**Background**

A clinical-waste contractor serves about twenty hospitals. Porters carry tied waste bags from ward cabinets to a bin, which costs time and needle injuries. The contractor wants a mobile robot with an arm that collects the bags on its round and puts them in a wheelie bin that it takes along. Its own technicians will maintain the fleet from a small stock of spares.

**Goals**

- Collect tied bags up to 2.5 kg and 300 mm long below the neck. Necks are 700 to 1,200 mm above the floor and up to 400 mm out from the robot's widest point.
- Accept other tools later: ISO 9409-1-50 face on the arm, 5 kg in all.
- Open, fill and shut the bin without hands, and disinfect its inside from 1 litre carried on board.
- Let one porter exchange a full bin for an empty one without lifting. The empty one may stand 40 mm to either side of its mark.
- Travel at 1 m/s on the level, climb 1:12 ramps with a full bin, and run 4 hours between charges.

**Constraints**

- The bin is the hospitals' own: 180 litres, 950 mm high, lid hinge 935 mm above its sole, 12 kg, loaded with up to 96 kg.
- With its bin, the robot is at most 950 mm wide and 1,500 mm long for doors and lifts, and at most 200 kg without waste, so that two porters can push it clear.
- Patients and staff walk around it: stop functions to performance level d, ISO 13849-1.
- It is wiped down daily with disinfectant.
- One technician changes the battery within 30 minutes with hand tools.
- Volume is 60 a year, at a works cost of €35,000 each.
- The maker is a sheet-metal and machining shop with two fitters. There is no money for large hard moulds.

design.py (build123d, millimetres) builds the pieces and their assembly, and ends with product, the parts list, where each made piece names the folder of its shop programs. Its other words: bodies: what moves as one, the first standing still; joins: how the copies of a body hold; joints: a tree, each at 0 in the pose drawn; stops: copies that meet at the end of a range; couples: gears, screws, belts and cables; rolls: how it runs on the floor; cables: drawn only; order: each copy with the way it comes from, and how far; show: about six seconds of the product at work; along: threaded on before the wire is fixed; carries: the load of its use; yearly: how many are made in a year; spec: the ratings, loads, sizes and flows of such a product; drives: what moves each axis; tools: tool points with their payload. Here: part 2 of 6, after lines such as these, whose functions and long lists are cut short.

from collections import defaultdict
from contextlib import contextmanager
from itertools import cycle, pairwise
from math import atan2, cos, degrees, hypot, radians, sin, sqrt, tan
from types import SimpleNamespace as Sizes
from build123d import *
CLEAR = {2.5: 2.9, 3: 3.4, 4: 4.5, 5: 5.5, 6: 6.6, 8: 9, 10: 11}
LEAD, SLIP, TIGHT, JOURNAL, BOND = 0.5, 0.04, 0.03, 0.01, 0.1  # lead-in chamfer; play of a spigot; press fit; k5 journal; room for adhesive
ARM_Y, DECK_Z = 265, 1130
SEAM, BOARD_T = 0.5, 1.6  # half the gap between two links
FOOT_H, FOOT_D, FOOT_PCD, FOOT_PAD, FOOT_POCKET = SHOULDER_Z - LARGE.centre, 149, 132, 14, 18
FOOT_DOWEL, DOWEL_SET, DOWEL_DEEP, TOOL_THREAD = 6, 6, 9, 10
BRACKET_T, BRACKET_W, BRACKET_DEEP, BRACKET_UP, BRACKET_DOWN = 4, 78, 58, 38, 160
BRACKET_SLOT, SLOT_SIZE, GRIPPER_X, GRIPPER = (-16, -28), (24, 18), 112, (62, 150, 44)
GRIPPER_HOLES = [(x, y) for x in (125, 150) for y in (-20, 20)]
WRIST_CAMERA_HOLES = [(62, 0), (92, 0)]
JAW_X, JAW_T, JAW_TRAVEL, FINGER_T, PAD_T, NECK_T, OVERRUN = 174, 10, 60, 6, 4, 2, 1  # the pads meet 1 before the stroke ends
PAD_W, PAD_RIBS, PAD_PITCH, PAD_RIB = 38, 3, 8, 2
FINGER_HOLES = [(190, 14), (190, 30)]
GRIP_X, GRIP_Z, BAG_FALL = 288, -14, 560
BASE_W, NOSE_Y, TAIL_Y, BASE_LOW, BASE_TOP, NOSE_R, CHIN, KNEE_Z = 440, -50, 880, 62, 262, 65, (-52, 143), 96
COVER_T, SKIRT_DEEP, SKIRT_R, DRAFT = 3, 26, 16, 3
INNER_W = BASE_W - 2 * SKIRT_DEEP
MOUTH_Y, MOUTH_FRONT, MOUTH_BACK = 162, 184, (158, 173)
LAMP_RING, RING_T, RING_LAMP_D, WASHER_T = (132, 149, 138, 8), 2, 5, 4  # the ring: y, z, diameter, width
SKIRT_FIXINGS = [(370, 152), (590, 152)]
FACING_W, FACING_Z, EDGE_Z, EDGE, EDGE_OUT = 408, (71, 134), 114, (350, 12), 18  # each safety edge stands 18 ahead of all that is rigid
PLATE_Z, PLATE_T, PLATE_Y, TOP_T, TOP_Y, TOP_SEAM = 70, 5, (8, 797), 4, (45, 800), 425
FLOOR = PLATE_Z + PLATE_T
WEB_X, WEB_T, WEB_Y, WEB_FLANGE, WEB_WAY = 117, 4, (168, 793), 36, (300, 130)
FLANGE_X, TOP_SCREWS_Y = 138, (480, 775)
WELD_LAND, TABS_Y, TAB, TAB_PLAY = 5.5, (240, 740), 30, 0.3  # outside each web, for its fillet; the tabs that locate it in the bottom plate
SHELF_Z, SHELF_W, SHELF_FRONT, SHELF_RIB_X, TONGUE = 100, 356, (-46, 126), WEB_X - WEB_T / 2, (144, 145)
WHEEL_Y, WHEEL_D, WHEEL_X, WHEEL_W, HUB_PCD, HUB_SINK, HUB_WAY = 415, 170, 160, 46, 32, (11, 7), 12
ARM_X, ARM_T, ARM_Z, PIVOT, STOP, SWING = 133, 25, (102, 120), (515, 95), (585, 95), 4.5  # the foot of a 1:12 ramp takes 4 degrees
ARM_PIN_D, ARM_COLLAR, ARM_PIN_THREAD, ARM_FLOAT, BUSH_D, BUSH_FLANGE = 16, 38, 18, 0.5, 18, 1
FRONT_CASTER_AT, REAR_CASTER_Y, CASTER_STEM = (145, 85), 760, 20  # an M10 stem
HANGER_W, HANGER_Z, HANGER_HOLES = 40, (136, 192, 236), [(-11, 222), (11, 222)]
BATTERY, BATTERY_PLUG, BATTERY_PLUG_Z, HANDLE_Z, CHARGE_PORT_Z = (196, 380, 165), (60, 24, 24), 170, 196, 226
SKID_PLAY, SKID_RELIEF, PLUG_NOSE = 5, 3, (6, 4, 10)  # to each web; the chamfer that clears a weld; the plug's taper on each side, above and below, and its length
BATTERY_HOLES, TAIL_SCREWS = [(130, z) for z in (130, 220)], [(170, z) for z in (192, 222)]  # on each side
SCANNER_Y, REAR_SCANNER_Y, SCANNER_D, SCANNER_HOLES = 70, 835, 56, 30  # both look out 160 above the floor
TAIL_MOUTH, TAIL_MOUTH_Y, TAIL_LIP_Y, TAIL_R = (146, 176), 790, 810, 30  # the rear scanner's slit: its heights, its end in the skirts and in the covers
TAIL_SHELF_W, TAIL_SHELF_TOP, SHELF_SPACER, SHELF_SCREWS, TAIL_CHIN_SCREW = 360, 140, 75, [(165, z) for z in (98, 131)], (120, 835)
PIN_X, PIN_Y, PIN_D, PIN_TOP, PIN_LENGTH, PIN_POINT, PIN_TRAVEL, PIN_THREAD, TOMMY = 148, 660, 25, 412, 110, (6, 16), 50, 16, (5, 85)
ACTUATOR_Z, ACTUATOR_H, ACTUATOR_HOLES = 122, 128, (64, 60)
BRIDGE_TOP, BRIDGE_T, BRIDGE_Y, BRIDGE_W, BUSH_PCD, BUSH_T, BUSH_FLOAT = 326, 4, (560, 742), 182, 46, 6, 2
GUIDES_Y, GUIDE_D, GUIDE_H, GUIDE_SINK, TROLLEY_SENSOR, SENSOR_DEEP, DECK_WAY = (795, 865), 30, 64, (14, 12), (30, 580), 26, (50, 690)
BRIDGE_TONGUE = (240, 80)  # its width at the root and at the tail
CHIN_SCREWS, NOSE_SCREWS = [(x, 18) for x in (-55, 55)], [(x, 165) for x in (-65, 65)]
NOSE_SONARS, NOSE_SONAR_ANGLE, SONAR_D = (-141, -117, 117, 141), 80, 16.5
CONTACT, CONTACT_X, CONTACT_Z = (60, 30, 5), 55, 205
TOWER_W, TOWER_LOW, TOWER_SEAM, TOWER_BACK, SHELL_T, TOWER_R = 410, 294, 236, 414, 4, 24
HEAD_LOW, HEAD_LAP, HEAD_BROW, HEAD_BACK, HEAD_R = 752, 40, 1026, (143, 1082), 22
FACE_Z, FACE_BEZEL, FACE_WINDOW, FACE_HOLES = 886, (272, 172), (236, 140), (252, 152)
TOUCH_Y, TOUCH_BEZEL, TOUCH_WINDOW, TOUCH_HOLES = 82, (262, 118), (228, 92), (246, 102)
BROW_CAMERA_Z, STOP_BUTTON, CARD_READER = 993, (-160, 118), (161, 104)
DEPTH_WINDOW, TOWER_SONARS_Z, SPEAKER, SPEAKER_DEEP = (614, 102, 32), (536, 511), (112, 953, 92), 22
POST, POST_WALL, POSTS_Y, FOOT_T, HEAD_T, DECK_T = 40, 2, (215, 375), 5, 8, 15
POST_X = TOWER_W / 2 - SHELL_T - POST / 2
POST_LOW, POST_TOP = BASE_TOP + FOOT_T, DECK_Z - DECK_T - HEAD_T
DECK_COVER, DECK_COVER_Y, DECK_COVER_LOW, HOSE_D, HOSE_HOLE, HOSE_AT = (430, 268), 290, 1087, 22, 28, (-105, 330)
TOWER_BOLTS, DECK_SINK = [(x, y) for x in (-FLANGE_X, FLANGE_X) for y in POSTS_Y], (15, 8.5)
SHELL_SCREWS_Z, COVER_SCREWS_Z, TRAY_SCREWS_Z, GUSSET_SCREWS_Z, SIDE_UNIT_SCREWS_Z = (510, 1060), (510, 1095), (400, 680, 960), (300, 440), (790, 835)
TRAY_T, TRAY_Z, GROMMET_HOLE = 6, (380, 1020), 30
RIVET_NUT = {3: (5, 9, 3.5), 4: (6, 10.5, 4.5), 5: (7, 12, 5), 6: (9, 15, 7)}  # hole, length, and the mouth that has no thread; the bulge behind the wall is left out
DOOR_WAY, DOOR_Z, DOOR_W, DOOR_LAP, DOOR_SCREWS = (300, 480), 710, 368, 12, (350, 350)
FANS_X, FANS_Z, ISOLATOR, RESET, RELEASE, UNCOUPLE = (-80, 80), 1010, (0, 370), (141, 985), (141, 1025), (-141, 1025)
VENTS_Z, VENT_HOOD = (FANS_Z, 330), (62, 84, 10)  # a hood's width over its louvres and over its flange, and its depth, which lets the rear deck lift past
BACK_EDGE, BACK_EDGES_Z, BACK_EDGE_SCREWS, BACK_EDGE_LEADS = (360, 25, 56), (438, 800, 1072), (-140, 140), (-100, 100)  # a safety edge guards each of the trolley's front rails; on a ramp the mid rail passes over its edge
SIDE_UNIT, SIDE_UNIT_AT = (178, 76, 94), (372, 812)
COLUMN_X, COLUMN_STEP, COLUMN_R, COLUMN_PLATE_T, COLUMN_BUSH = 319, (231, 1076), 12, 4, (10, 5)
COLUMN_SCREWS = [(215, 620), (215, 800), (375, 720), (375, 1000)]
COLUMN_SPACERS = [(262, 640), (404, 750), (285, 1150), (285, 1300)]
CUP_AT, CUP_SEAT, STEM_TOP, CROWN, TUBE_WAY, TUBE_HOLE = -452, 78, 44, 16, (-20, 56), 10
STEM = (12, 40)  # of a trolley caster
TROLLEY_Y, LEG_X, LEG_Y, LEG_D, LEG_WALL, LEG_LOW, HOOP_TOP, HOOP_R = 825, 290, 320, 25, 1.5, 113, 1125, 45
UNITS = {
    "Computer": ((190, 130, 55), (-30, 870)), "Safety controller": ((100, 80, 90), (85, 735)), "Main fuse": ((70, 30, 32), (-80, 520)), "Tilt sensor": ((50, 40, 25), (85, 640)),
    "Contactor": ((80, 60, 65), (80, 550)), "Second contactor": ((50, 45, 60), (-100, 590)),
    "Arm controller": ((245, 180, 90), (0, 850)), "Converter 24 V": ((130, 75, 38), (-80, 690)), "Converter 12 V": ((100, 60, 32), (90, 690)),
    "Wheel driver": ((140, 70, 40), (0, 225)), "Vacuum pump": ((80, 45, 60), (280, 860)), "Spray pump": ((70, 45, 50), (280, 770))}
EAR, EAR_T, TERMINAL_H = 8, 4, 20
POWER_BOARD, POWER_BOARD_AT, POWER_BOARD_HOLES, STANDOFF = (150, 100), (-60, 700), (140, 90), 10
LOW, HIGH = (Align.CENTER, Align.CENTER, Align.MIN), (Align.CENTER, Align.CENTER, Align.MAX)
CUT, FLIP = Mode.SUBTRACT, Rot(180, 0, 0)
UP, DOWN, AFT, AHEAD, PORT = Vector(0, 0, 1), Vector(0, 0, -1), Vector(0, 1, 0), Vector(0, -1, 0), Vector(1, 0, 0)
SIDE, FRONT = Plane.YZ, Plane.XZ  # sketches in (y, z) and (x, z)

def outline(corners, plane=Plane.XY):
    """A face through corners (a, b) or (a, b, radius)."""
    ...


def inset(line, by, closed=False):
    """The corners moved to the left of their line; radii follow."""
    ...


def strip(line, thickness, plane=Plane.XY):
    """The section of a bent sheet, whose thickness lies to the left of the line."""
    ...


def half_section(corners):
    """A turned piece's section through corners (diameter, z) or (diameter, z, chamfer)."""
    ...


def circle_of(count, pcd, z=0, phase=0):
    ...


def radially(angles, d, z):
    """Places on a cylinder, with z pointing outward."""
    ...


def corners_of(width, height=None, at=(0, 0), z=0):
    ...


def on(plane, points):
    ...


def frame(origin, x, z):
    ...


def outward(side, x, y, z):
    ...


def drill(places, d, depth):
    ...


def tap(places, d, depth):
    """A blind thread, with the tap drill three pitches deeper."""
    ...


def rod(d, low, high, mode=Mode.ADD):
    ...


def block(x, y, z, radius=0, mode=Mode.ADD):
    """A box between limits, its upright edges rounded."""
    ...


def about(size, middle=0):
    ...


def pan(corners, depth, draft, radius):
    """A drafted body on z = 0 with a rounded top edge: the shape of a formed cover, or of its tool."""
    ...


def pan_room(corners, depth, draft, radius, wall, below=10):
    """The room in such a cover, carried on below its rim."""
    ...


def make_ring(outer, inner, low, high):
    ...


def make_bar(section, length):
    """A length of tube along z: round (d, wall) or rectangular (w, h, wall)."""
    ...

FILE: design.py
def make_wrist_camera():
    (near, _), (far, _) = WRIST_CAMERA_HOLES
    with BuildPart() as part:
        block((near - 8, far + 8), about(42), (-BRACKET_T - 26, -BRACKET_T), 5)
        with Locations(Pos(far + 8, 0, -BRACKET_T - 13) * Rot(0, 90, 0)):
            rod(16, 0, 8)
        drill(on(Plane.XY.offset(-BRACKET_T), WRIST_CAMERA_HOLES), 3, 8)
    return part.part


JAW_Y = NECK_T / 2 + PAD_T + FINGER_T  # a jaw's inner face when the bag is held
JAW_SHUT = -(NECK_T + OVERRUN) / 2
JAW_RANGE = (JAW_SHUT, JAW_SHUT + JAW_TRAVEL)


def make_gripper():
    """The body, with the motor's case on top, a T-slot for each jaw and a channel for their racks."""
    length, width, thick = GRIPPER
    with BuildPart() as part:
        block((GRIPPER_X, GRIPPER_X + length), about(width + 16), (0, thick), 5)
        block((GRIPPER_X - 62, GRIPPER_X + 1), about(44), (6, thick - 8), 6)
        reach = JAW_Y + JAW_T + JAW_RANGE[1]
        for side in (-1, 1):
            slot = sorted((side * (JAW_Y + JAW_SHUT), side * reach))
            block((JAW_X - 12, JAW_X - 5), slot, (6, thick - 6), mode=CUT)
            block((JAW_X - 5, JAW_X), slot, (8, thick - 8), mode=CUT)
        block((JAW_X - 18, JAW_X - 12), about(2 * reach), about(16.1, thick / 2), mode=CUT)
        drill([p * FLIP for p in on(Plane.XY, GRIPPER_HOLES)], 5, 10)
    return part.part


def make_jaw():
    thick = GRIPPER[2]
    with BuildPart() as part:
        block((JAW_X - 11.95, JAW_X - 5.05), (0, JAW_T), (6.05, thick - 6.05))
        block((JAW_X - 6, JAW_X + 24), (0, JAW_T), (8.05, thick - 8.05))
        block((JAW_X - 17.9, JAW_X - 12.6), (-2 * JAW_Y - JAW_TRAVEL, JAW_T), (thick / 2 + 0.5, thick / 2 + 8))
        block((JAW_X - 13, JAW_X - 11), (0, JAW_T), (thick / 2 + 0.5, thick / 2 + 8))
        drill(on(FRONT, FINGER_HOLES), CLEAR[4], JAW_T)
    return part.part


def make_finger():
    """A paddle that reaches forward under the bracket."""
    with BuildPart() as part:
        extrude(outline([(JAW_X + 4, 6, 3), (JAW_X + 30, 6, 10), (GRIP_X - 26, GRIP_Z - 22, 10), (GRIP_X + 14, GRIP_Z - 22, 8), (GRIP_X + 14, GRIP_Z + 22, 8), (GRIP_X - 20, GRIP_Z + 22, 10),
                         (JAW_X + 44, 38, 10), (JAW_X + 4, 38, 3)]), FINGER_T)
        drill(on(Plane.XY.offset(FINGER_T), FINGER_HOLES), 4, FINGER_T)
    return part.part


def ribs(level):
    """A row of ribs with 45 degree flanks about `level`. Turned end for end, it meshes with itself."""
    half, rise, corners = PAD_RIBS * PAD_PITCH / 2, PAD_RIB / 2, []
    for k in range(2 * PAD_RIBS):
        start, high = k * PAD_PITCH / 2 - half, level + rise * (-1) ** k
        corners += [(start + rise, high), (start + PAD_PITCH / 2 - rise, high)]
    return [(-half, level), *corners, (half, level)]


def make_finger_pad():
    """The two pads' ribs mesh and fold the bag's neck; the gripper's brake keeps them so."""
    face = ribs(PAD_T)
    with BuildPart() as part:
        extrude(outline([(face[-1][0], 0), (face[0][0], 0), *face], FRONT), PAD_W / 2, both=True)
    return part.part


def make_bag():
    """A tied bag that hangs from z = 0, its neck folded between the pads."""
    with BuildPart() as part:
        for z, wide, deep in ((-16, 26, 8), (-40, 40, 30), (-85, 80, 68), (-145, 126, 110), (-205, 142, 126), (-255, 132, 118), (-285, 88, 76)):
            with BuildSketch(Plane.XY.offset(z)):
                Ellipse(wide / 2, deep / 2)
        loft()
        one, other = ([(-y, z) for z, y in [(-18, level), *ribs(level)]] for level in about(NECK_T + 0.4))
        extrude(outline(one + other[::-1], SIDE), 12, both=True)
    return part.part


# ---------------------------------------------------------------- chassis
def mirrored(points):
    return [(side * x, y) for side in (-1, 1) for x, y in points]


def unit_holes(size, z=0):
    return [Pos(side * (size[0] / 2 + EAR), 0, z) for side in (-1, 1)]


def actuator_holes(side, x):
    return [outward(side, x, p.position.X, p.position.Y) for p in corners_of(*ACTUATOR_HOLES, (PIN_Y, ACTUATOR_Z + ACTUATOR_H / 2))]


def hanger_holes(side, x):
    return [outward(side, x, y + along, z) for y, _ in SKIRT_FIXINGS for along, z in HANGER_HOLES]


WHEEL_DRIVER = Pos(*UNITS["Wheel driver"][1], FLOOR)


def make_bottom_plate():
    """A tongue for the scanner lies between the front casters; behind the drive wheels it is the battery's floor. The members are welded to it from outside."""
    edge, pins = WEB_X + WELD_LAND, (PIVOT[0] - ARM_COLLAR / 2 - 10, STOP[0] + ARM_COLLAR / 2 + 10)  # it is cut back under the arm pins, for the torch
    half = [(TONGUE[0] / 2, PLATE_Y[0], 8), (TONGUE[0] / 2, TONGUE[1], 8), (INNER_W / 2 - 2, TONGUE[1], 8), (INNER_W / 2 - 2, WHEEL_Y - WHEEL_D / 2 - 15, 8),
            (edge, WHEEL_Y - WHEEL_D / 2 - 15, 8), (edge, pins[0], 2), (WEB_X + 0.5, pins[0], 2), (WEB_X + 0.5, pins[1], 2), (edge, pins[1], 2), (edge, PLATE_Y[1], 2)]
    with BuildPart() as part:
        extrude(outline(half + [(-x, y, r) for x, y, r in half[::-1]], Plane.XY.offset(PLATE_Z)), PLATE_T)
        for x, y in mirrored([(WEB_X - WEB_T / 2, y) for y in TABS_Y]):
            block(about(WEB_T + TAB_PLAY, x), about(TAB + TAB_PLAY, y), (PLATE_Z, FLOOR), mode=CUT)
        drill(corners_of(SCANNER_HOLES, at=(0, SCANNER_Y), z=FLOOR), CLEAR[4], PLATE_T)
        drill(on(Plane.XY.offset(FLOOR), CHIN_SCREWS) + [WHEEL_DRIVER * p for p in unit_holes(UNITS["Wheel driver"][0])], 4, PLATE_T)
    return part.part


SHELF_TOP, BULKHEAD_Y = SHELF_Z + WEB_T, WEB_Y[0] - WEB_T
SHELF_LINE = [SHELF_FRONT, (SHELF_FRONT[0], SHELF_Z, 2 * WEB_T), (BULKHEAD_Y, SHELF_Z)]
EDGE_SEAT, EDGE_LEAD = FRONT.offset(-SHELF_FRONT[0]).location * Pos(0, EDGE_Z), -60
FRONT_CASTERS = on(Plane.XY.offset(SHELF_Z), mirrored([FRONT_CASTER_AT]))


def make_front_shelf():
    """It stands on the front casters, and its flange takes what presses the safety edge."""
    with BuildPart() as part:
        extrude(strip(SHELF_LINE, WEB_T, SIDE), SHELF_W / 2, both=True)
        drill([p * Pos(0, 0, WEB_T) for p in FRONT_CASTERS], CLEAR[10], WEB_T)
        drill([Pos(0, SCANNER_Y, SHELF_TOP)], SCANNER_D + 10, WEB_T)
        drill([EDGE_SEAT * Pos(EDGE_LEAD, 3)], 7, WEB_T)
    return part.part


def make_shelf_rib():
    with BuildPart() as part:
        extrude(outline([(-30, SHELF_TOP), (BULKHEAD_Y, SHELF_TOP), (BULKHEAD_Y, SHELF_TOP + 46), (FRONT_CASTER_AT[1], SHELF_TOP + 38, 30), (-30, SHELF_TOP + 12, 4)]), WEB_T / 2, both=True)
    return part.part


UNDER_TOP = BASE_TOP - TOP_T
WEB_LINE = [(WEB_X - WEB_T + WEB_FLANGE + WEB_T, UNDER_TOP), (WEB_X - WEB_T, UNDER_TOP, 2 * WEB_T), (WEB_X - WEB_T, PLATE_Z + 0.5)]


def member_nuts(side):
    return [Pos(side * FLANGE_X, y, UNDER_TOP) for y in POSTS_Y + TOP_SCREWS_Y]


def make_left_member():
    web = SIDE.offset(WEB_X)
    with BuildPart() as part:
        extrude(strip(WEB_LINE, WEB_T, FRONT.offset(-WEB_Y[1])), WEB_Y[1] - WEB_Y[0])
        ends = [WEB_Y[0], *(end for y in TABS_Y for end in about(TAB, y)), WEB_Y[1]]
        for gap in zip(ends[::2], ends[1::2]):  # only the tabs reach into the bottom plate
            block((0, WEB_X), gap, (PLATE_Z, FLOOR), mode=CUT)
        drill(on(web, [PIVOT, STOP]), ARM_PIN_D + 0.3, WEB_T)
        drill(member_nuts(1), RIVET_NUT[6][0], WEB_T)
        drill(hanger_holes(1, WEB_X) + actuator_holes(1, WEB_X), 5, WEB_T)
        drill(on(web, [WEB_WAY]), GROMMET_HOLE, WEB_T)
        block((PIN_X - PIN_D / 2 - 2.5, BASE_W), about(PIN_D + 5, PIN_Y), (UNDER_TOP - WEB_T, UNDER_TOP), 5, CUT)
    return part.part


def make_right_member():
    with BuildPart() as part:
        add(mirror(make_left_member(), Plane.YZ, mode=Mode.PRIVATE))
    return part.part


BULKHEAD_HOLE, LAMP_WAY, NOSE_HOLE = (0, 128), (170, 215), (0, 110)
LAMP_HOLES = on(FRONT.offset(WEB_T - WEB_Y[0]), [(side * LAMP_WAY[0], LAMP_WAY[1]) for side in (-1, 1)])


def make_bulkhead():
    with BuildPart() as part:
        extrude(outline([(-INNER_W / 2 + 2, FLOOR), (INNER_W / 2 - 2, FLOOR), (INNER_W / 2 - 2, UNDER_TOP - 3, 3), (-INNER_W / 2 + 2, UNDER_TOP - 3, 3)], FRONT.offset(-WEB_Y[0])), WEB_T)
        drill(on(FRONT.offset(WEB_T - WEB_Y[0]), [BULKHEAD_HOLE]), GROMMET_HOLE, WEB_T)
        drill(LAMP_HOLES, TUBE_HOLE, WEB_T)
    return part.part


BATTERY_FRONT = PLATE_Y[1] - BATTERY[1]
BATTERY_STOP = FRONT.offset(WEB_T + 1 - BATTERY_FRONT)  # the front face of the wall that carries the battery's socket
SOCKET_SCREWS = [BATTERY_STOP.location * Pos(x, BATTERY_PLUG_Z) for x in (-50, 50)]


def make_battery_wall():
    with BuildPart() as part:
        extrude(outline([(x, z) for x, z in ((WEB_T - WEB_X, FLOOR), (WEB_X - WEB_T, FLOOR), (WEB_X - WEB_T, BATTERY_PLUG_Z + 35), (WEB_T - WEB_X, BATTERY_PLUG_Z + 35))], BATTERY_STOP), -WEB_T)
        with BuildSketch(BATTERY_STOP):
            with Locations((0, BATTERY_PLUG_Z)):
                RectangleRounded(BATTERY_PLUG[0] + 8, BATTERY_PLUG[1] + 8, 4)
        extrude(amount=-WEB_T, mode=CUT)
        drill(SOCKET_SCREWS, 4, WEB_T)
    return part.part


def make_battery_socket():
    wide, high, deep = BATTERY_PLUG
    with BuildPart() as part:
        block(about(wide + 16), about(high + 16), (0, deep + 6), 4)
        block(about(116), about(20), (0, EAR_T), 3)
        block(about(wide + 0.4), about(high + 0.4), (0, deep - WEB_T - 0.5), 3, CUT)
        drill([BATTERY_STOP.location.inverse() * Pos(0, -EAR_T, -BATTERY_PLUG_Z) * p for p in SOCKET_SCREWS], CLEAR[4], EAR_T)
    return part.part


def make_tail_plate():
    """On each member's end, for the screws of battery, tail shelf and tail cover; drawn in (x, z), about its middle plane."""
    with BuildPart() as part:
        block((WEB_X - WEB_T, 182), (FLOOR + 10, UNDER_TOP - 2 * WEB_T), about(WEB_T), 3)
        for d, points in ((6, BATTERY_HOLES + SHELF_SCREWS), (4, TAIL_SCREWS)):
            drill(on(Plane.XY.offset(WEB_T / 2), points), d, WEB_T)
    return part.part


TAIL_SEAT_Y = PLATE_Y[1] + SHELF_SPACER + WEB_T
TAIL_SHELF_LINE = [(TAIL_LIP_Y - 2, PLATE_Z), (TAIL_SEAT_Y, PLATE_Z, 3 * WEB_T), (TAIL_SEAT_Y, TAIL_SHELF_TOP)]
TAIL_EDGE_SEAT, SHELF_PLACES = frame((0, TAIL_SEAT_Y, EDGE_Z), -PORT, AFT), [frame((x, TAIL_SEAT_Y, z), PORT, AFT) for x, z in mirrored(SHELF_SCREWS)]
REAR_SCANNER = Pos(0, REAR_SCANNER_Y, PLATE_Z + WEB_T)


def make_tail_shelf():
    """It carries the rear scanner, and its flange takes what presses the tail's safety edge. It comes off with both, for the battery."""
    with BuildPart() as part:
        extrude(strip(TAIL_SHELF_LINE, WEB_T, SIDE), TAIL_SHELF_W / 2, both=True)
        drill([REAR_SCANNER * p for p in corners_of(SCANNER_HOLES)], CLEAR[4], WEB_T)
        drill(on(Plane.XY.offset(PLATE_Z + WEB_T), mirrored([TAIL_CHIN_SCREW])), 4, WEB_T)
        drill(SHELF_PLACES, CLEAR[6], WEB_T)
        drill([TAIL_EDGE_SEAT * Pos(EDGE_LEAD, 3)], 7, WEB_T)
    return part.part


SKIRT_INSIDE = BASE_W / 2 - COVER_T
HANGER_LINE = [(WEB_X, HANGER_Z[2]), (WEB_X, HANGER_Z[1], 2 * WEB_T), (SKIRT_INSIDE - WEB_T, HANGER_Z[1], WEB_T), (SKIRT_INSIDE - WEB_T, HANGER_Z[0])]


def make_skirt_hanger():
    """It reaches over the drive wheel."""
    with BuildPart() as part:
        extrude(strip(HANGER_LINE, WEB_T, FRONT), HANGER_W / 2, both=True)
        drill([outward(1, WEB_X + WEB_T, *at) for at in HANGER_HOLES], CLEAR[5], WEB_T)
        drill([outward(1, SKIRT_INSIDE, 0, SKIRT_FIXINGS[0][1])], 6, WEB_T)
    return part.part


HATCH = (about(200), (180, 350))


def make_top_plate():
    top = Plane.XY.offset(BASE_TOP)
    with BuildPart() as part:
        block(about(INNER_W - 1), (TOP_Y[0], TOP_SEAM - SEAM), (UNDER_TOP, BASE_TOP), 2)
        block(*HATCH, (UNDER_TOP, BASE_TOP), 15, CUT)
        drill(on(top, TOWER_BOLTS), CLEAR[6], TOP_T)
        drill(on(top, [NOSE_HOLE]), GROMMET_HOLE, TOP_T)
        drill(on(top, NOSE_SCREWS), 4, TOP_T)
    return part.part


REAR_DECK_SCREWS = [Pos(x, y, BASE_TOP) for x in (-FLANGE_X, FLANGE_X) for y in TOP_SCREWS_Y]


def make_rear_deck():
    """It lifts off the actuators with the tower in place."""
    top = Plane.XY.offset(BASE_TOP)
    with BuildPart() as part:
        block(about(INNER_W - 1), (TOP_SEAM + SEAM, TOP_Y[1]), (UNDER_TOP, BASE_TOP), 2)
        drill(REAR_DECK_SCREWS, CLEAR[6], TOP_T)
        drill(on(top, [(-PIN_X, PIN_Y), (PIN_X, PIN_Y)]), PIN_D + 5, TOP_T)
        drill(on(top, [DECK_WAY]), GROMMET_HOLE, TOP_T)
    return part.part


CASTER_SEAT = Pos(REAR_CASTER_Y, PLATE_Z) * Rot(90, 0, 0)


def make_swing_arm():
    """A rocker that shares its pivot's load between drive wheel and rear caster on any floor. Drawn in (y, z), about its middle plane; it serves on both sides."""
    axle, half, (tail, high) = (WHEEL_Y, WHEEL_D / 2), ARM_T / 2, ARM_Z
    stop = Vector(STOP) - Vector(PIVOT)
    play = degrees(0.3 / stop.length)
    with BuildPart() as part:
        extrude(outline([(axle[0] - 28, axle[1] - 27, 20), (axle[0] + 25, axle[1] - 27, 25), (axle[0] + 70, PLATE_Z, 30), (REAR_CASTER_Y + 20, PLATE_Z, 3), (REAR_CASTER_Y + 20, tail, 10),
                         (STOP[0] + 45, tail, 20), (STOP[0] + 15, high, 20), (axle[0] - 28, high, 20)]), half, both=True)
        drill([Pos(*PIVOT, half)], BUSH_D, ARM_T)
        drill([Pos(*axle, half)], HUB_WAY, ARM_T)
        drill([Pos(*axle) * p for p in circle_of(4, HUB_PCD, half, 45)], CLEAR[6], ARM_T)
        drill([Pos(*axle) * flip * p for flip in (Pos(), FLIP) for p in circle_of(4, HUB_PCD, half, 45)], *HUB_SINK)
        with BuildSketch():  # the slot's ends are the stops
            with BuildLine(mode=Mode.PRIVATE):
                travel = CenterArc(PIVOT, stop.length, degrees(atan2(stop.Y, stop.X)) - SWING + play, 2 * (SWING - play))
            SlotArc(travel, ARM_PIN_D + 0.6)
        extrude(amount=half, both=True, mode=CUT)
        tap([CASTER_SEAT], 10, CASTER_STEM + 3)
    return part.part


ARM_PIN_END = Pos(0, 0, ARM_X - WEB_X + ARM_T + BUSH_FLANGE + ARM_FLOAT)


def make_arm_pin():
    """The swing arm's pivot, and its stop. Its collar is welded on the web, whose outer face is z = 0."""
    collar, end, journal = ARM_X - WEB_X - BUSH_FLANGE, ARM_PIN_END.position.Z, ARM_PIN_D - 0.06
    with BuildPart() as part:
        revolve(half_section([(0, -WEB_T), (ARM_PIN_D, -WEB_T, LEAD), (ARM_PIN_D, 0), (ARM_COLLAR, 0), (ARM_COLLAR, collar, 1), (journal, collar), (journal, end, LEAD), (0, end)]), Axis.Z)
        tap([ARM_PIN_END], 8, ARM_PIN_THREAD)
    return part.part


def make_pivot_bush():
    """ISO 3547, 16 x 18 x 12 with a flange, which stands on z = 0."""
    with BuildPart() as part:
        revolve(half_section([(ARM_PIN_D, -11), (BUSH_D + 0.04, -11), (BUSH_D + 0.04, 0), (24, 0), (24, BUSH_FLANGE), (ARM_PIN_D, BUSH_FLANGE)]), Axis.Z)
    return part.part


def make_hub_stator():
    """z = 0 is the face that bears on the swing arm."""
    with BuildPart() as part:
        revolve(half_section([(0, 0), (48, 0), (48, 10), (118, 10), (118, WHEEL_W - 6), (0, WHEEL_W - 6)]), Axis.Z)
        drill([p * FLIP for p in circle_of(4, HUB_PCD, 0, 45)], 6, 14)
    return part.part


def make_hub_wheel():
    low = WHEEL_X - ARM_X - ARM_T
    high, r = low + WHEEL_W, WHEEL_D / 2
    with BuildPart() as part:
        revolve(outline([(24.05, low), (r, low, 6), (r, high, 6), (r - 20, high), (r - 24, high - 3), (0, high - 3), (0, WHEEL_W - 5.9), (59.5, WHEEL_W - 5.9), (59.5, 9.9), (24.05, 9.9)], FRONT), Axis.Z)
    return part.part


FRONT_CASTER = Sizes(high=SHELF_Z, wheel=75, trail=24, race=48, tread=48, twin=True)
BASE_CASTER = Sizes(high=PLATE_Z, wheel=50, trail=16, race=44, tread=44, twin=True)
TROLLEY_CASTER = Sizes(high=LEG_LOW, wheel=75, trail=26, race=56, tread=28, twin=False)


def make_caster_top(c):
    """The stem, with the king pin; z = 0 is the mounting face."""
    with BuildPart() as part:
        if c.twin:
            with BuildSketch():
                RegularPolygon(18, 6, major_radius=False)
            extrude(amount=-3)
            rod(10, 0, CASTER_STEM)
        else:
            rod(c.race, -3, 0)
            rod(STEM[0], 0, STEM[1])
            rod(STEM[0] + 7, STEM[1], STEM[1] + 5)
        revolve(half_section([(0, -3), (28, -3), (28, -6), (16, -6), (16, -12), (24, -12), (24, -15), (0, -15)]), Axis.Z)
    return part.part


def make_caster_sleeve():
    """The rubber expander on the stem, as it is drawn up in the leg."""
    return make_ring(LEG_D - 2 * LEG_WALL + 0.8, STEM[0], 0, STEM[1])


def make_caster_fork(c):
    axle = Plane((0, c.trail, c.wheel / 2 - c.high), (0, 1, 0), (1, 0, 0))
    wide = 6 if c.twin else c.tread + 8
    with BuildPart() as part:
        rod(c.race - 12 * c.twin, -17, -6.05)
        extrude(outline([(-14, -16), (-8, c.wheel / 2 - c.high + 14, 8), (c.trail + 2, c.wheel / 2 - c.high - 12, 8), (c.trail + 14, c.wheel / 2 - c.high, 6), (16, -16)], SIDE), wide / 2, both=True)
        if not c.twin:
            block(about(c.tread + 2), about(200), (-c.high, -22), mode=CUT)
        with Locations(axle):
            Cylinder(4, max(wide, c.tread - 4))
            if c.twin:
                Cylinder(1.6, c.tread, mode=CUT)
        if not c.twin:  # the axle bolt's head, and its nut with the end of the thread
            for offset, high in ((wide / 2, 6.5), (-wide / 2, -5)):
                with BuildSketch(axle.offset(offset)):
                    RegularPolygon(6.5, 6, major_radius=False)
                extrude(amount=high)
            with Locations(axle):
                rod(8, wide / 2, wide / 2 + 11)
        revolve(half_section([(0, -6), (16.1, -6), (16.1, -11.95), (24.2, -11.95), (24.2, -15.1), (0, -15.1)]), Axis.Z, mode=CUT)
    return part.part


def make_caster_wheel(c):
    """A single wheel, or twin wheels on one hub; its axis is z."""
    half, r = c.tread / 2, c.wheel / 2
    with BuildPart() as part:
        if c.twin:
            revolve(outline([(4.05, 3.1), (r, 3.1, 2), (r, half, 4), (0, half), (0, half - 1.9), (4.05, half - 1.9)], FRONT), Axis.Z)
            mirror(about=Plane.XY)
            rod(3, -half, half)
        else:
            revolve(outline([(4.05, -half - 0.9), (9, -half - 0.9), (12, -half + 4), (r - 10, -half + 4), (r - 9, -half), (r, -half, 7), (r, half, 7), (r - 9, half), (r - 10, half - 4), (12, half - 4),
                             (9, half + 0.9), (4.05, half + 0.9)], FRONT), Axis.Z)
    return part.part


BATTERY_TOP, BATTERY_END = FLOOR + BATTERY[2], PLATE_Y[1] + EAR_T
BATTERY_SCREWS = [frame((x, BATTERY_END, z), PORT, AFT) for x, z in mirrored(BATTERY_HOLES)]


def make_battery():
    """A drawer: its skid runs between the members, its pointed plug finds the floating socket, and its end plate has slotted holes, a handle and the charge port."""
    (width, _, _), skid = BATTERY, WEB_X - WEB_T - SKID_PLAY
    (plug_w, plug_h, plug_deep), (aside, above, nose) = BATTERY_PLUG, PLUG_NOSE
    with BuildPart() as part:
        block((-skid, skid), (BATTERY_FRONT, PLATE_Y[1]), (FLOOR, FLOOR + 8), 12)
        chamfer(part.edges().group_by(Axis.Z)[0], SKID_RELIEF)
        block(about(width), (BATTERY_FRONT, PLATE_Y[1]), (FLOOR + SKID_RELIEF, BATTERY_TOP), 8)
        block(about(284), (PLATE_Y[1], BATTERY_END), (FLOOR + SKID_RELIEF, BATTERY_TOP))
        block(about(130), (BATTERY_END - 12, BATTERY_END + 42), about(14, HANDLE_Z), 10)
        block(about(106), (BATTERY_END, BATTERY_END + 30), about(14, HANDLE_Z), 4, CUT)
        block(about(50), (BATTERY_END - 3, BATTERY_END + 15), about(20, CHARGE_PORT_Z), 2)
        for out, share in ((0, 0), (plug_deep - nose, 0), (plug_deep, 2)):
            with BuildSketch(FRONT.offset(out - BATTERY_FRONT)):
                with Locations((0, BATTERY_PLUG_Z)):
                    RectangleRounded(plug_w - share * aside, plug_h - share * above, 3)
        loft(ruled=True)
        with BuildSketch(FRONT.offset(-BATTERY_END)):
            with Locations(*mirrored(BATTERY_HOLES)):
                SlotCenterToCenter(SKID_PLAY, CLEAR[6])
        extrude(amount=EAR_T, mode=CUT)
    return part.part


def make_scanner():
    with BuildPart() as part:
        revolve(half_section([(0, 0), (SCANNER_D, 0), (SCANNER_D, 62), (52, 62), (52, 80), (46, 96, 2), (0, 96)]), Axis.Z)
        drill([p * FLIP for p in corners_of(SCANNER_HOLES)], 4, 10)
    return part.part


def make_unit(size):
    """An electrical unit with two ears, cooling ribs and a terminal block on its +y side."""
    length, width, high = size
    with BuildPart() as part:
        block(about(length), about(width), (0, high), 3)
        block(about(length + 4 * EAR), about(min(width, 24)), (0, EAR_T), 3)
        block(about(length - 8), (width / 2 - 1, width / 2 + 9), (6, TERMINAL_H))
        if length >= 100:
            with Locations((0, 0, high)):
                with GridLocations(12, 0, int(length // 12) - 1, 1):
                    Box(6, width, 8, mode=CUT)
        if length > 200:  # the largest stands on a rim
            block(about(length - 20), about(width - 20), (0, 1.5), 3, CUT)
        drill(unit_holes(size, EAR_T), CLEAR[4], EAR_T)
    return part.part


# ---------------------------------------------------------------- trolley coupling
PIN_LOW = PIN_TOP - PIN_LENGTH


ACTUATOR_MOTOR, ROD_TOP = (34, 80), PIN_LOW - ACTUATOR_Z


def make_actuator():
    """z = 0 is its foot, and its ears lie on the web; the nut runs in the case between two end stops."""
    web = WEB_X - PIN_X
    with BuildPart() as part:
        block((web + 1, 20), about(44), (0, ACTUATOR_H), 6)
        block((web, web + EAR_T), about(ACTUATOR_HOLES[0] + 16), about(ACTUATOR_HOLES[1] + 16, ACTUATOR_H / 2))
        with Locations((ACTUATOR_MOTOR[0], 0)):
            rod(32, 8, ACTUATOR_MOTOR[1])
        block((0, 50), about(34), (0, 22), 8)
        rod(26, ACTUATOR_H - 22 - PIN_TRAVEL, ACTUATOR_H - 12, CUT)
        rod(14.08, ACTUATOR_H - 12, ACTUATOR_H, CUT)
        drill([Pos(-PIN_X, -PIN_Y, -ACTUATOR_Z) * p for p in actuator_holes(1, WEB_X + EAR_T)], CLEAR[5], EAR_T)
    return part.part


def make_actuator_rod():
    with BuildPart() as part:
        rod(25.9, ACTUATOR_H - 22, ACTUATOR_H - 12)
        rod(14, ACTUATOR_H - 12, ROD_TOP)
        rod(8, ROD_TOP, ROD_TOP + 12)
    return part.part


def make_coupling_pin():
    """Its point finds a hole that lies 10 aside."""
    with BuildPart() as part:
        revolve(half_section([(0, 0), (PIN_D - 0.1, 0, 1), (PIN_D - 0.1, PIN_LENGTH - PIN_POINT[1]), (PIN_POINT[0], PIN_LENGTH), (0, PIN_LENGTH)]), Axis.Z)
        tap([FLIP], 8, PIN_THREAD)
        drill(radially([0], PIN_D, TOMMY[1]), TOMMY[0], PIN_D)  # for a tommy bar
    return part.part


def make_guide_post():
    """Two of them run through the catch's V into its slot, and line the trolley up before the bin's hinge comes to the lever; the rear one is its stop."""
    with BuildPart() as part:
        revolve(half_section([(CLEAR[8], 0), (GUIDE_D, 0, LEAD), (GUIDE_D, GUIDE_H, 3), (GUIDE_SINK[0], GUIDE_H), (GUIDE_SINK[0], GUIDE_H - GUIDE_SINK[1]), (CLEAR[8], GUIDE_H - GUIDE_SINK[1])]), Axis.Z)
    return part.part


def make_guide_bush():
    """It is set on its pin before the screws are tightened."""
    with BuildPart() as part:
        revolve(half_section([(PIN_D, -30, LEAD), (32, -30, LEAD), (32, 0), (58, 0), (58, BUSH_T, LEAD), (PIN_D, BUSH_T, LEAD)]), Axis.Z)
        drill(circle_of(3, BUSH_PCD, BUSH_T), 4 + BUSH_FLOAT, BUSH_T)
    return part.part


BRIDGE_LINE = [(-BRIDGE_W, BASE_TOP), (-BRIDGE_W, BRIDGE_TOP - BRIDGE_T, BRIDGE_T), (BRIDGE_W, BRIDGE_TOP - BRIDGE_T, BRIDGE_T), (BRIDGE_W, BASE_TOP)]
GUIDES, SENSOR_SEAT = [Pos(0, y, BRIDGE_TOP) for y in GUIDES_Y], Pos(*TROLLEY_SENSOR, BRIDGE_TOP)

def make_bridge():
    """A channel for the pins' bushes, with a tongue that carries the guide posts out to the tail."""
    root, tip = (wide / 2 for wide in BRIDGE_TONGUE)
    with BuildPart() as part:
        extrude(strip(BRIDGE_LINE, BRIDGE_T, FRONT.offset(-BRIDGE_Y[1])), BRIDGE_Y[1] - BRIDGE_Y[0])
        extrude(outline([(-root, BRIDGE_Y[1]), (root, BRIDGE_Y[1]), (tip, TAIL_Y, 20), (-tip, TAIL_Y, 20)], Plane.XY.offset(BRIDGE_TOP)), -BRIDGE_T)
        for x in (-PIN_X, PIN_X):
            drill([Pos(x, PIN_Y, BRIDGE_TOP)], 32 + BUSH_FLOAT, BRIDGE_T)
            drill([Pos(x, PIN_Y) * p for p in circle_of(3, BUSH_PCD, BRIDGE_TOP)], 4, BRIDGE_T)
        drill(GUIDES, CLEAR[8], BRIDGE_T)
        drill([SENSOR_SEAT], 12.3, BRIDGE_T)
    return part.part


# ---------------------------------------------------------------- base covers
WHEEL_NOTCHES, NOTCH_W, NOTCH_DEEP = {"wheel": (WHEEL_Y, WHEEL_D - 2), "caster": (FRONT_CASTER_AT[1], FRONT_CASTER.wheel - 2)}, 16, 15  # each has its y, and the length between its ends' centres
SKIRT = [(NOSE_Y, BASE_TOP, NOSE_R), (NOSE_Y, KNEE_Z + 2, 30), (NOSE_Y + KNEE_Z + 2 - BASE_LOW, BASE_LOW, 30), (TAIL_Y, BASE_LOW, 24), (TAIL_Y, BASE_TOP, TAIL_R)]
SKIRT_PAN = (inset(SKIRT, 0.4, True), SKIRT_DEEP, DRAFT, SKIRT_R)  # with room under the covers that lap it
RING_LAMP = (LAMP_RING[0] + (LAMP_RING[2] - LAMP_RING[3]) / 2, LAMP_RING[1])
MOUTH = [(NOSE_Y - 20, CHIN[1] - 1), (MOUTH_Y, MOUTH_BACK[0], 6), (MOUTH_Y, MOUTH_BACK[1], 6), (NOSE_Y - 20, MOUTH_FRONT + 1)]
MOUTHS = [MOUTH, [(TAIL_MOUTH_Y, TAIL_MOUTH[0], 6), (TAIL_Y + 20, TAIL_MOUTH[0]), (TAIL_Y + 20, TAIL_MOUTH[1]), (TAIL_MOUTH_Y, TAIL_MOUTH[1], 6)]]


def make_left_skirt():
    """Drawn in (y, z), with its rim on the drawing plane."""
    with BuildPart() as part:
        add(pan(*SKIRT_PAN))
        add(pan_room(*SKIRT_PAN, COVER_T), mode=CUT)
        for mouth in MOUTHS:
            extrude(outline(mouth), SKIRT_DEEP, mode=CUT)
        with BuildSketch():
            for y, long in WHEEL_NOTCHES.values():
                with Locations((y, BASE_LOW + 2)):
                    SlotCenterToCenter(long, NOTCH_W)
        extrude(amount=NOTCH_DEEP, mode=CUT)
        drill(on(Plane.XY.offset(SKIRT_DEEP), SKIRT_FIXINGS), CLEAR[6], COVER_T)
        drill([Pos(*RING_LAMP, SKIRT_DEEP)], RING_LAMP_D, COVER_T)
    return part.part


def make_right_skirt():
    with BuildPart() as part:
        add(mirror(make_left_skirt(), Plane.YZ, mode=Mode.PRIVATE))
    return part.part


def make_light_ring():
    """Open toward the nose, where the scanner looks out; about its middle plane."""
    y, z, d, wide = LAMP_RING
    with BuildPart() as part:
        add(Pos(y, z) * make_ring(d, d - 2 * wide, *about(RING_T)))
        block((y - d, y - d / 4), about(64, z), about(RING_T), mode=CUT)
    return part.part


def make_cover_washer():
    with BuildPart() as part:
        revolve(half_section([(CLEAR[6], 0), (30, 0), (30, WASHER_T, 1.5), (CLEAR[6], WASHER_T)]), Axis.Z)
    return part.part


UNDER_PLATE = PLATE_Z - COVER_T
KNEE = (CHIN[0], KNEE_Z, 15)
CHIN_LINE = [(MOUTH_Y, MOUTH_BACK[0]), (*CHIN, 8), KNEE, (CHIN[0] + KNEE_Z - UNDER_PLATE, UNDER_PLATE, 12), (28, UNDER_PLATE)]
FACING_LINE = [(CHIN[0] + KNEE_Z - FACING_Z[0], FACING_Z[0]), KNEE, (CHIN[0], FACING_Z[1])]
LIP_LINE = [(TOP_Y[0] - 0.5, BASE_TOP), (NOSE_Y, BASE_TOP, NOSE_R), (NOSE_Y, MOUTH_FRONT, 7), (MOUTH_Y, MOUTH_BACK[1])]
NOSE_LINE = [(194, BASE_TOP + COVER_T), (NOSE_Y - COVER_T, BASE_TOP + COVER_T, NOSE_R + COVER_T), (NOSE_Y - COVER_T, BASE_TOP - NOSE_R - 4)]
TAIL_CHIN_LINE = [(TAIL_LIP_Y, UNDER_PLATE), (TAIL_Y, UNDER_PLATE, 15), (TAIL_Y, TAIL_MOUTH[0], 8), (TAIL_LIP_Y, TAIL_MOUTH[0])]
TAIL_LINE = [(TAIL_LIP_Y, TAIL_MOUTH[1]), (TAIL_Y, TAIL_MOUTH[1], 8), (TAIL_Y, BASE_TOP, TAIL_R), (TOP_Y[1] + 0.5, BASE_TOP)]
EDGE_DEEP = SHELF_FRONT[0] - CHIN[0] + SHELL_T + EDGE_OUT


def round_nose(angle, x=0):
    """A plane on the nose's curve, at an angle from the top, with z pointing outward."""
    way = Vector(0, -sin(radians(angle)), cos(radians(angle)))
    return Plane(Vector(x, NOSE_Y + NOSE_R, BASE_TOP - NOSE_R) + way * (NOSE_R + COVER_T), (1, 0, 0), way)


def sonar_places():
    return [round_nose(NOSE_SONAR_ANGLE, x).location for x in NOSE_SONARS]


def edge_slot(seat=EDGE_SEAT):
    with BuildPart() as part:
        with BuildSketch(Plane(seat)):
            SlotOverall(*EDGE)
        extrude(amount=EDGE_DEEP)
    return part.part


def make_chin():
    with BuildPart() as part:
        extrude(strip(CHIN_LINE, COVER_T, SIDE), (INNER_W - 1) / 2, both=True)
        drill([Pos(0, SCANNER_Y, MOUTH_FRONT)], SCANNER_D + 10, 45)
        drill(on(Plane.XY.offset(PLATE_Z), CHIN_SCREWS), CLEAR[4], COVER_T)
        add(edge_slot(), mode=CUT)
    return part.part


def make_lip():
    with BuildPart() as part:
        extrude(strip(LIP_LINE, COVER_T, SIDE), (INNER_W - 1) / 2, both=True)
        drill(sonar_places(), SONAR_D, 10)
    return part.part


def make_nose_cover():
    half, taper = INNER_W / 2 + 2, 36
    with BuildPart() as part:
        extrude(strip(NOSE_LINE, COVER_T, SIDE), half, both=True)
        for side in (-1, 1):  # it narrows toward the lip
            for angle in (30, 45, 58, 70, 80, 88, 95):
                x = half + 0.5 - taper * ((angle - 30) / 62) ** 2.5
                plane = round_nose(angle)
                with BuildSketch(Plane(plane.origin, (1, 0, 0), plane.y_dir)):
                    with Locations((side * (x + 30), 0)):
                        Rectangle(60, 14)
            loft(mode=CUT)
        drill(sonar_places(), SONAR_D, 10)
        top = Plane.XY.offset(BASE_TOP + COVER_T)
        drill(on(top, NOSE_SCREWS), CLEAR[4], COVER_T)
        drill(on(top, [NOSE_HOLE]), GROMMET_HOLE + 2, COVER_T)
        block(HATCH[0], (HATCH[1][0], 300), (BASE_TOP, BASE_TOP + COVER_T), 10, CUT)
    return part.part


def make_bumper_facing():
    half, top = FACING_W / 2, FACING_Z[1]
    with BuildPart() as part:
        extrude(strip(FACING_LINE, SHELL_T, SIDE), half, both=True)
        extrude(outline([(-half, 0), (half, 0), (half, top, 30), (-half, top, 30)], FRONT), 100, mode=Mode.INTERSECT)
        add(edge_slot(), mode=CUT)
    return part.part


def make_switch_strip():
    """A hollow rubber profile: it switches after 4, and gives 12 more."""
    with BuildPart() as part:
        with BuildSketch():
            SlotOverall(EDGE[0] - 0.6, EDGE[1] - 0.6)
        extrude(amount=EDGE_DEEP)
        fillet(part.edges().group_by(Axis.Z)[-1], 5)
    return part.part


TAIL = Plane((0, TAIL_Y, CONTACT_Z), (-1, 0, 0), (0, 1, 0))
CONTACT_HOLES, TAIL_PLACES = [(-18, 0), (18, 0)], [frame((x, TAIL_Y, z), PORT, AFT) for x, z in mirrored(TAIL_SCREWS)]


def make_tail_chin():
    with BuildPart() as part:
        extrude(strip(TAIL_CHIN_LINE, COVER_T, SIDE), (INNER_W - 1) / 2, both=True)
        for z, wide, radius in ((UNDER_PLATE, SCANNER_HOLES + 14, 5), (TAIL_MOUTH[0] - COVER_T, SCANNER_D + 6, 25)):  # notches for the scanner's screws, and for its head
            block(about(wide), (PLATE_Y[1] - SCANNER_D, REAR_SCANNER_Y + wide / 2), (z, z + COVER_T), radius, CUT)
        drill(on(Plane.XY.offset(PLATE_Z), mirrored([TAIL_CHIN_SCREW])), CLEAR[4], COVER_T)
        drill([p * Pos(0, 0, TAIL_Y - TAIL_SEAT_Y) for p in SHELF_PLACES], 12, COVER_T)  # the shelf's screws lie sunk in these
        add(edge_slot(TAIL_EDGE_SEAT), mode=CUT)
    return part.part


def make_tail_cover():
    with BuildPart() as part:
        extrude(strip(TAIL_LINE, COVER_T, SIDE), (INNER_W - 1) / 2, both=True)
        drill(TAIL_PLACES, CLEAR[4], COVER_T)
        drill(on(TAIL, [(side * CONTACT_X + x, y) for side in (-1, 1) for x, y in CONTACT_HOLES]), CLEAR[4], COVER_T)
        drill(on(TAIL, [(side * CONTACT_X, 0) for side in (-1, 1)]), 12, COVER_T)
    return part.part


def make_charge_contact():
    with BuildPart() as part:
        block(about(CONTACT[0]), about(CONTACT[1]), (0, CONTACT[2]), 4)
        drill(on(Plane.XY.offset(CONTACT[2]), CONTACT_HOLES), 4, CONTACT[2])
    return part.part


BAND_LINE = [(-188, 190), (-188, 18, 20), (188, 18, 20), (188, 190)]


def make_light_band():
    with BuildPart() as part:
        extrude(strip(BAND_LINE, COVER_T, Plane.XY.offset(BASE_TOP + COVER_T)), TOWER_LOW + 6 - BASE_TOP - COVER_T)
    return part.part


def make_light_strip():
    with BuildPart() as part:
        Box(330, 10, 3, align=LOW)
    return part.part


# ---------------------------------------------------------------- tower frame
POST_FACE = TOWER_W / 2 - SHELL_T
TRAY_Y = POSTS_Y[0] - POST / 2
TRAY_FRONT, TRAY_BACK = FRONT.offset(TRAY_T - TRAY_Y), Plane((0, TRAY_Y, 0), (-1, 0, 0), (0, 1, 0))
DOOR_UNITS = ("Computer", "Safety controller", "Contactor", "Second contactor", "Main fuse", "Tilt sensor")  # these and the power board face the service door
TRAY_UNITS = (*DOOR_UNITS, "Arm controller", "Converter 24 V", "Converter 12 V")
TRAY_WINDOWS = {"low": (25, 600), "high": (0, 985)}


def tray_place(name):
    return (TRAY_BACK if name in DOOR_UNITS else TRAY_FRONT).location * Pos(*UNITS[name][1])


def post_holes(front, side):
    """The rivet nuts in a post, by size: for covers, tray and door, and on the left for the column."""
    covers = SHELL_SCREWS_Z if front else COVER_SCREWS_Z + GUSSET_SCREWS_Z + SIDE_UNIT_SCREWS_Z * (side < 0)
    door = [frame((side * (DOOR_SCREWS[0] / 2 - POST_X), POST / 2, z), PORT, AFT) for z in about(DOOR_SCREWS[1], DOOR_Z)]
    small = [outward(side, POST / 2, 0, z) for z in covers] + (on(FRONT.offset(POST / 2), [(0, z) for z in TRAY_SCREWS_Z]) if front else door)
    return [(4, small)] + [(5, [outward(side, POST / 2, 0, z) for y, z in COLUMN_SCREWS if y == POSTS_Y[not front]])] * (side > 0)


def make_post(front, side):
    with BuildPart() as part:
        add(Pos(0, 0, POST_LOW) * make_bar((POST, POST, POST_WALL), POST_TOP - POST_LOW))
        for d, places in post_holes(front, side):
            drill(places, RIVET_NUT[d][0], POST_WALL)
    return part.part


def make_tower_plate(thick, hole):
    with BuildPart() as part:
        block(about(2 * POST_FACE), (TRAY_Y, POSTS_Y[1] + POST / 2), (0, thick), 4)
        block(about(230), (TRAY_Y + 22, POSTS_Y[1] - 10), (0, thick), 15, CUT)
        drill(on(Plane.XY.offset(thick), TOWER_BOLTS), hole, thick)
        drill([Pos(x, y, thick) for x in (-POST_X, POST_X) for y in POSTS_Y], 12, thick)  # vents
    return part.part


def make_tower_foot():
    return make_tower_plate(FOOT_T, CLEAR[6])


def make_tower_top():
    return make_tower_plate(HEAD_T, 8)


DECK_SCREWS = [(x, 345) for x in (-185, 185)] + [(x, 188) for x in (-180, 180)]


def make_arm_deck():
    top = Plane.XY.offset(DECK_T)
    with BuildPart() as part:
        block(about(2 * POST_FACE), (172, POSTS_Y[1] + POST / 2), (0, DECK_T), 16)
        drill(on(top, TOWER_BOLTS), CLEAR[8], DECK_T)
        drill(on(top, TOWER_BOLTS), *DECK_SINK)
        drill(on(top, [(0, ARM_Y)]), 40, DECK_T)
        drill(on(top, [HOSE_AT]), HOSE_HOLE, DECK_T)
        drill([Pos(0, ARM_Y) * p for p in circle_of(4, FOOT_PCD, DECK_T, 45)], 8, DECK_T)
        drill([Pos(0, ARM_Y) * p for p in circle_of(2, FOOT_PCD, DECK_T)], FOOT_DOWEL - TIGHT, DOWEL_SET)
        drill(on(top, DECK_SCREWS), 4, DECK_T)
    return part.part


def make_tray():
    with BuildPart() as part:
        extrude(outline([(x, z, 6) for x, z in ((-195, TRAY_Z[0]), (195, TRAY_Z[0]), (195, TRAY_Z[1]), (-195, TRAY_Z[1]))], FRONT.offset(-TRAY_Y)), TRAY_T)
        drill(on(TRAY_FRONT, [(x, z) for x in (-POST_X, POST_X) for z in TRAY_SCREWS_Z]), CLEAR[4], TRAY_T)
        drill([tray_place(name) * p for name in TRAY_UNITS for p in unit_holes(UNITS[name][0])], 4, TRAY_T)
        drill([TRAY_BACK.location * p for p in corners_of(*POWER_BOARD_HOLES, POWER_BOARD_AT)], 3, TRAY_T)
        drill(on(TRAY_FRONT, TRAY_WINDOWS.values()), GROMMET_HOLE + 10, TRAY_T)
    return part.part


def make_power_board():
    with BuildPart() as part:
        block(about(POWER_BOARD[0]), about(POWER_BOARD[1]), (0, BOARD_T))
        drill(corners_of(*POWER_BOARD_HOLES, z=BOARD_T), 3.2, BOARD_T)
    return part.part


# ---------------------------------------------------------------- tower covers
HALF = TOWER_W / 2
SHELL_LINE = [(-HALF, TOWER_SEAM), (-HALF, 0, TOWER_R), (HALF, 0, TOWER_R), (HALF, TOWER_SEAM)]
BACK_LINE = [(HALF, TOWER_SEAM + 1), (HALF, TOWER_BACK, 20), (-HALF, TOWER_BACK, 20), (-HALF, TOWER_SEAM + 1)]
BACK = Plane((0, TOWER_BACK, 0), (-1, 0, 0), (0, 1, 0))
LEFT, RIGHT = SIDE.offset(HALF), Plane((-HALF, 0, 0), (0, 1, 0), (-1, 0, 0))  # on the right side, the second coordinate is -z
SHELL_TOP, BACK_TOP = DECK_COVER_LOW - 2, POST_TOP - 2  # the front slides out under the deck cover
FAN, FAN_HOLES = 80, 71.5


def both_sides(points):
    return on(LEFT, points) + on(RIGHT, [(y, -z) for y, z in points])


def make_tower_shell():
    back, high = HEAD_BACK
    with BuildPart() as part:
        extrude(strip(SHELL_LINE, SHELL_T, Plane.XY.offset(TOWER_LOW)), SHELL_TOP - TOWER_LOW)
        extrude(outline([(-5, HEAD_LOW), (TOWER_R + 10, HEAD_LOW, 9), (TOWER_R + 10, HEAD_BROW - 10, 24), (back + 42, high - 2, 4), (back + 42, DECK_Z), (-5, DECK_Z)], SIDE), TOWER_W, both=True, mode=CUT)
        with BuildSketch(FRONT):
            with Locations((0, DEPTH_WINDOW[0])):
                SlotOverall(*DEPTH_WINDOW[1:])
        extrude(amount=-SHELL_T, mode=CUT)
        drill(on(FRONT, [(0, z) for z in TOWER_SONARS_Z]), SONAR_D, SHELL_T)
        drill(both_sides([(POSTS_Y[0], z) for z in SHELL_SCREWS_Z]), CLEAR[4], SHELL_T)
        drill(both_sides([SPEAKER[:2]]), SPEAKER[2] - 22, SHELL_T)
        with BuildSketch(LEFT):  # it slides out from behind the column
            with Locations(*[(TOWER_SEAM, z) for _, z in COLUMN_SCREWS[:2]]):
                SlotCenterToCenter(2 * (TOWER_SEAM - POSTS_Y[0]), COLUMN_BUSH[0] + 2)
        extrude(amount=-SHELL_T, mode=CUT)
    return part.part


COLUMN_WAY, SIDE_UNIT_WAY = (300, 930), (SIDE_UNIT_AT[0] - 24, SIDE_UNIT_AT[1])


def cut_edge_holes(seat):
    drill([seat * Pos(x, 0) for x in BACK_EDGE_SCREWS], CLEAR[4], SHELL_T)
    drill([seat * Pos(x, 0) for x in BACK_EDGE_LEADS], 9, SHELL_T)


def make_back_edge():
    """A hollow rubber profile in a rail: it switches after 5, and gives 30 more."""
    length, wide, high = BACK_EDGE
    with BuildPart() as part:
        extrude(outline([(-wide / 2, 0), (wide / 2, 0), (wide / 2, high, 10), (-wide / 2, high, 10)], SIDE), length / 2, both=True)
        drill([Pos(x, 0) * FLIP for x in BACK_EDGE_SCREWS], 4, 8)
    return part.part


def make_back_cover():
    with BuildPart() as part:
        extrude(strip(BACK_LINE, SHELL_T, Plane.XY.offset(POST_LOW + 1)), BACK_TOP - POST_LOW - 1)
        drill(both_sides([(POSTS_Y[1], z) for z in COVER_SCREWS_Z + GUSSET_SCREWS_Z]), CLEAR[4], SHELL_T)
        drill(on(LEFT, COLUMN_SCREWS[2:]), COLUMN_BUSH[0] + 2, SHELL_T)
        drill(on(LEFT, [COLUMN_WAY]), GROMMET_HOLE + 2, SHELL_T)
        drill(on(LEFT, COLUMN_SPACERS[:1]), 8, SHELL_T)
        drill([BACK.location * p for p in corners_of(*DOOR_SCREWS, (0, DOOR_Z))], CLEAR[4], SHELL_T)
        drill(on(RIGHT, [(POSTS_Y[1], -z) for z in SIDE_UNIT_SCREWS_Z]), CLEAR[4], SHELL_T)
        drill(on(RIGHT, [(SIDE_UNIT_WAY[0], -SIDE_UNIT_WAY[1])]), 10, SHELL_T)
        drill(on(BACK, [ISOLATOR, RESET, RELEASE, UNCOUPLE]), 22.3, SHELL_T)
        for z in BACK_EDGES_Z[::2]:
            cut_edge_holes(BACK.location * Pos(0, z))
        drill([BACK.location * p for x in FANS_X for p in corners_of(FAN_HOLES, at=(x, FANS_Z))], CLEAR[4], SHELL_T)
        with BuildSketch(BACK):  # outlets at the fans, inlets below
            with Locations(*[(x, z) for x in FANS_X for z in VENTS_Z]):
                with GridLocations(0, 10, 1, 6):
                    SlotOverall(58, 5)
            with Locations((0, DOOR_Z)):
                RectangleRounded(*DOOR_WAY, 15)
        extrude(amount=-SHELL_T, mode=CUT)
    return part.part


def make_vent_hood():
    """Louvres that lean down over a vent's six slots; z = 0 lies on the back cover, and the flange fits between the fan's screws."""
    wide, flange, deep = VENT_HOOD
    with BuildPart() as part:
        extrude(outline([(-33, 0), (32, 0), (32 - deep, deep), (-33 - deep, deep)], SIDE), wide / 2, both=True)
        block(about(flange), about(wide), (0, 2), 3)
        for y in range(-25, 26, 10):
            extrude(outline([(y + 3.5, -1), (y + 1.5 - deep, deep + 1), (y - 6.5 - deep, deep + 1), (y - 4.5, -1)], SIDE), wide / 2 - 1.5, both=True, mode=CUT)
    return part.part


def make_service_door():
    with BuildPart() as part:
        block(about(DOOR_W), about(DOOR_WAY[1] + 2 * DOOR_LAP), (0, SHELL_T), 15)
        drill(corners_of(*DOOR_SCREWS, z=SHELL_T), CLEAR[4], SHELL_T)
        cut_edge_holes(Pos(0, BACK_EDGES_Z[1] - DOOR_Z, SHELL_T))
    return part.part


HEAD_FOOT = Vector(0, SHELL_T, HEAD_LOW - HEAD_LAP)
HEAD_RIM = Plane(HEAD_FOOT, (1, 0, 0), Vector(1, 0, 0).cross(Vector(0, *HEAD_BACK) - HEAD_FOOT))  # the head is formed along this plane's normal
HEAD_FRONT = FRONT.offset(-SHELL_T)
HEAD_TOP = Plane((0, SHELL_T, HEAD_BROW), (1, 0, 0), Vector(1, 0, 0).cross(Vector(0, HEAD_BACK[0] - SHELL_T, HEAD_BACK[1] - HEAD_BROW)))
ON_HEAD, HEAD_HOLES = HEAD_RIM.location.inverse(), [(STOP_BUTTON, 22.3), (CARD_READER, 12.5)]


def head_body(wall, below):
    """A roof of two slopes with drafted gables, in the frame of its rim."""
    foot, brow, back = (HEAD_RIM.to_local_coords(p) for p in (HEAD_FOOT, HEAD_TOP.origin, Vector(0, *HEAD_BACK)))
    low = [end + (end - brow) * (60 / brow.Z) for end in (back, foot)]
    roof = inset([(low[0].Y, low[0].Z), (brow.Y, brow.Z), (low[1].Y, low[1].Z)], wall)
    half, lean = POST_FACE - 0.3 - wall, tan(radians(DRAFT))
    with BuildPart() as part:
        extrude(outline([roof[0], (*roof[1], HEAD_R + 6 - wall), roof[2]], SIDE), HALF + 10, both=True)
        extrude(outline([(-half - 80 * lean, -80), (half + 80 * lean, -80), (half - 150 * lean, 150), (-half + 150 * lean, 150)], FRONT), 700, both=True, mode=Mode.INTERSECT)
        fillet([e for e in part.edges() if e.bounding_box().size.X < 20 and e.bounding_box().max.Z > 0], HEAD_R - wall)
        split(bisect_by=Plane.XY.offset(-below))
    return part.part


def head_windows():
    """Each opening: its plane, place, and size with corner radius."""
    return [(HEAD_FRONT, (0, FACE_Z), (*FACE_WINDOW, 5)), (HEAD_FRONT, (0, BROW_CAMERA_Z - 4), (70, 12, 5)), (HEAD_TOP, (0, TOUCH_Y), (*TOUCH_WINDOW, 5))]


def make_head():
    with BuildPart() as part:
        add(head_body(0, 0))
        add(head_body(COVER_T, 10), mode=CUT)
        box = part.part.bounding_box()
        block(about(box.size.X + 10), (box.min.Y + 3, box.max.Y - 1), about(300), mode=Mode.INTERSECT)  # the feather edges are trimmed blunt
        for plane, at, size in head_windows():
            with BuildSketch(Plane(ON_HEAD * plane.location)):
                with Locations(at):
                    RectangleRounded(*size)
            extrude(amount=-COVER_T, mode=CUT)
        drill([ON_HEAD * HEAD_FRONT.location * p for p in corners_of(*FACE_HOLES, (0, FACE_Z))], CLEAR[3], COVER_T)
        drill([ON_HEAD * HEAD_TOP.location * p for p in corners_of(*TOUCH_HOLES, (0, TOUCH_Y))], CLEAR[3], COVER_T)
        for at, d in HEAD_HOLES:
            drill([ON_HEAD * HEAD_TOP.location * Pos(*at)], d, COVER_T)
    return part.part
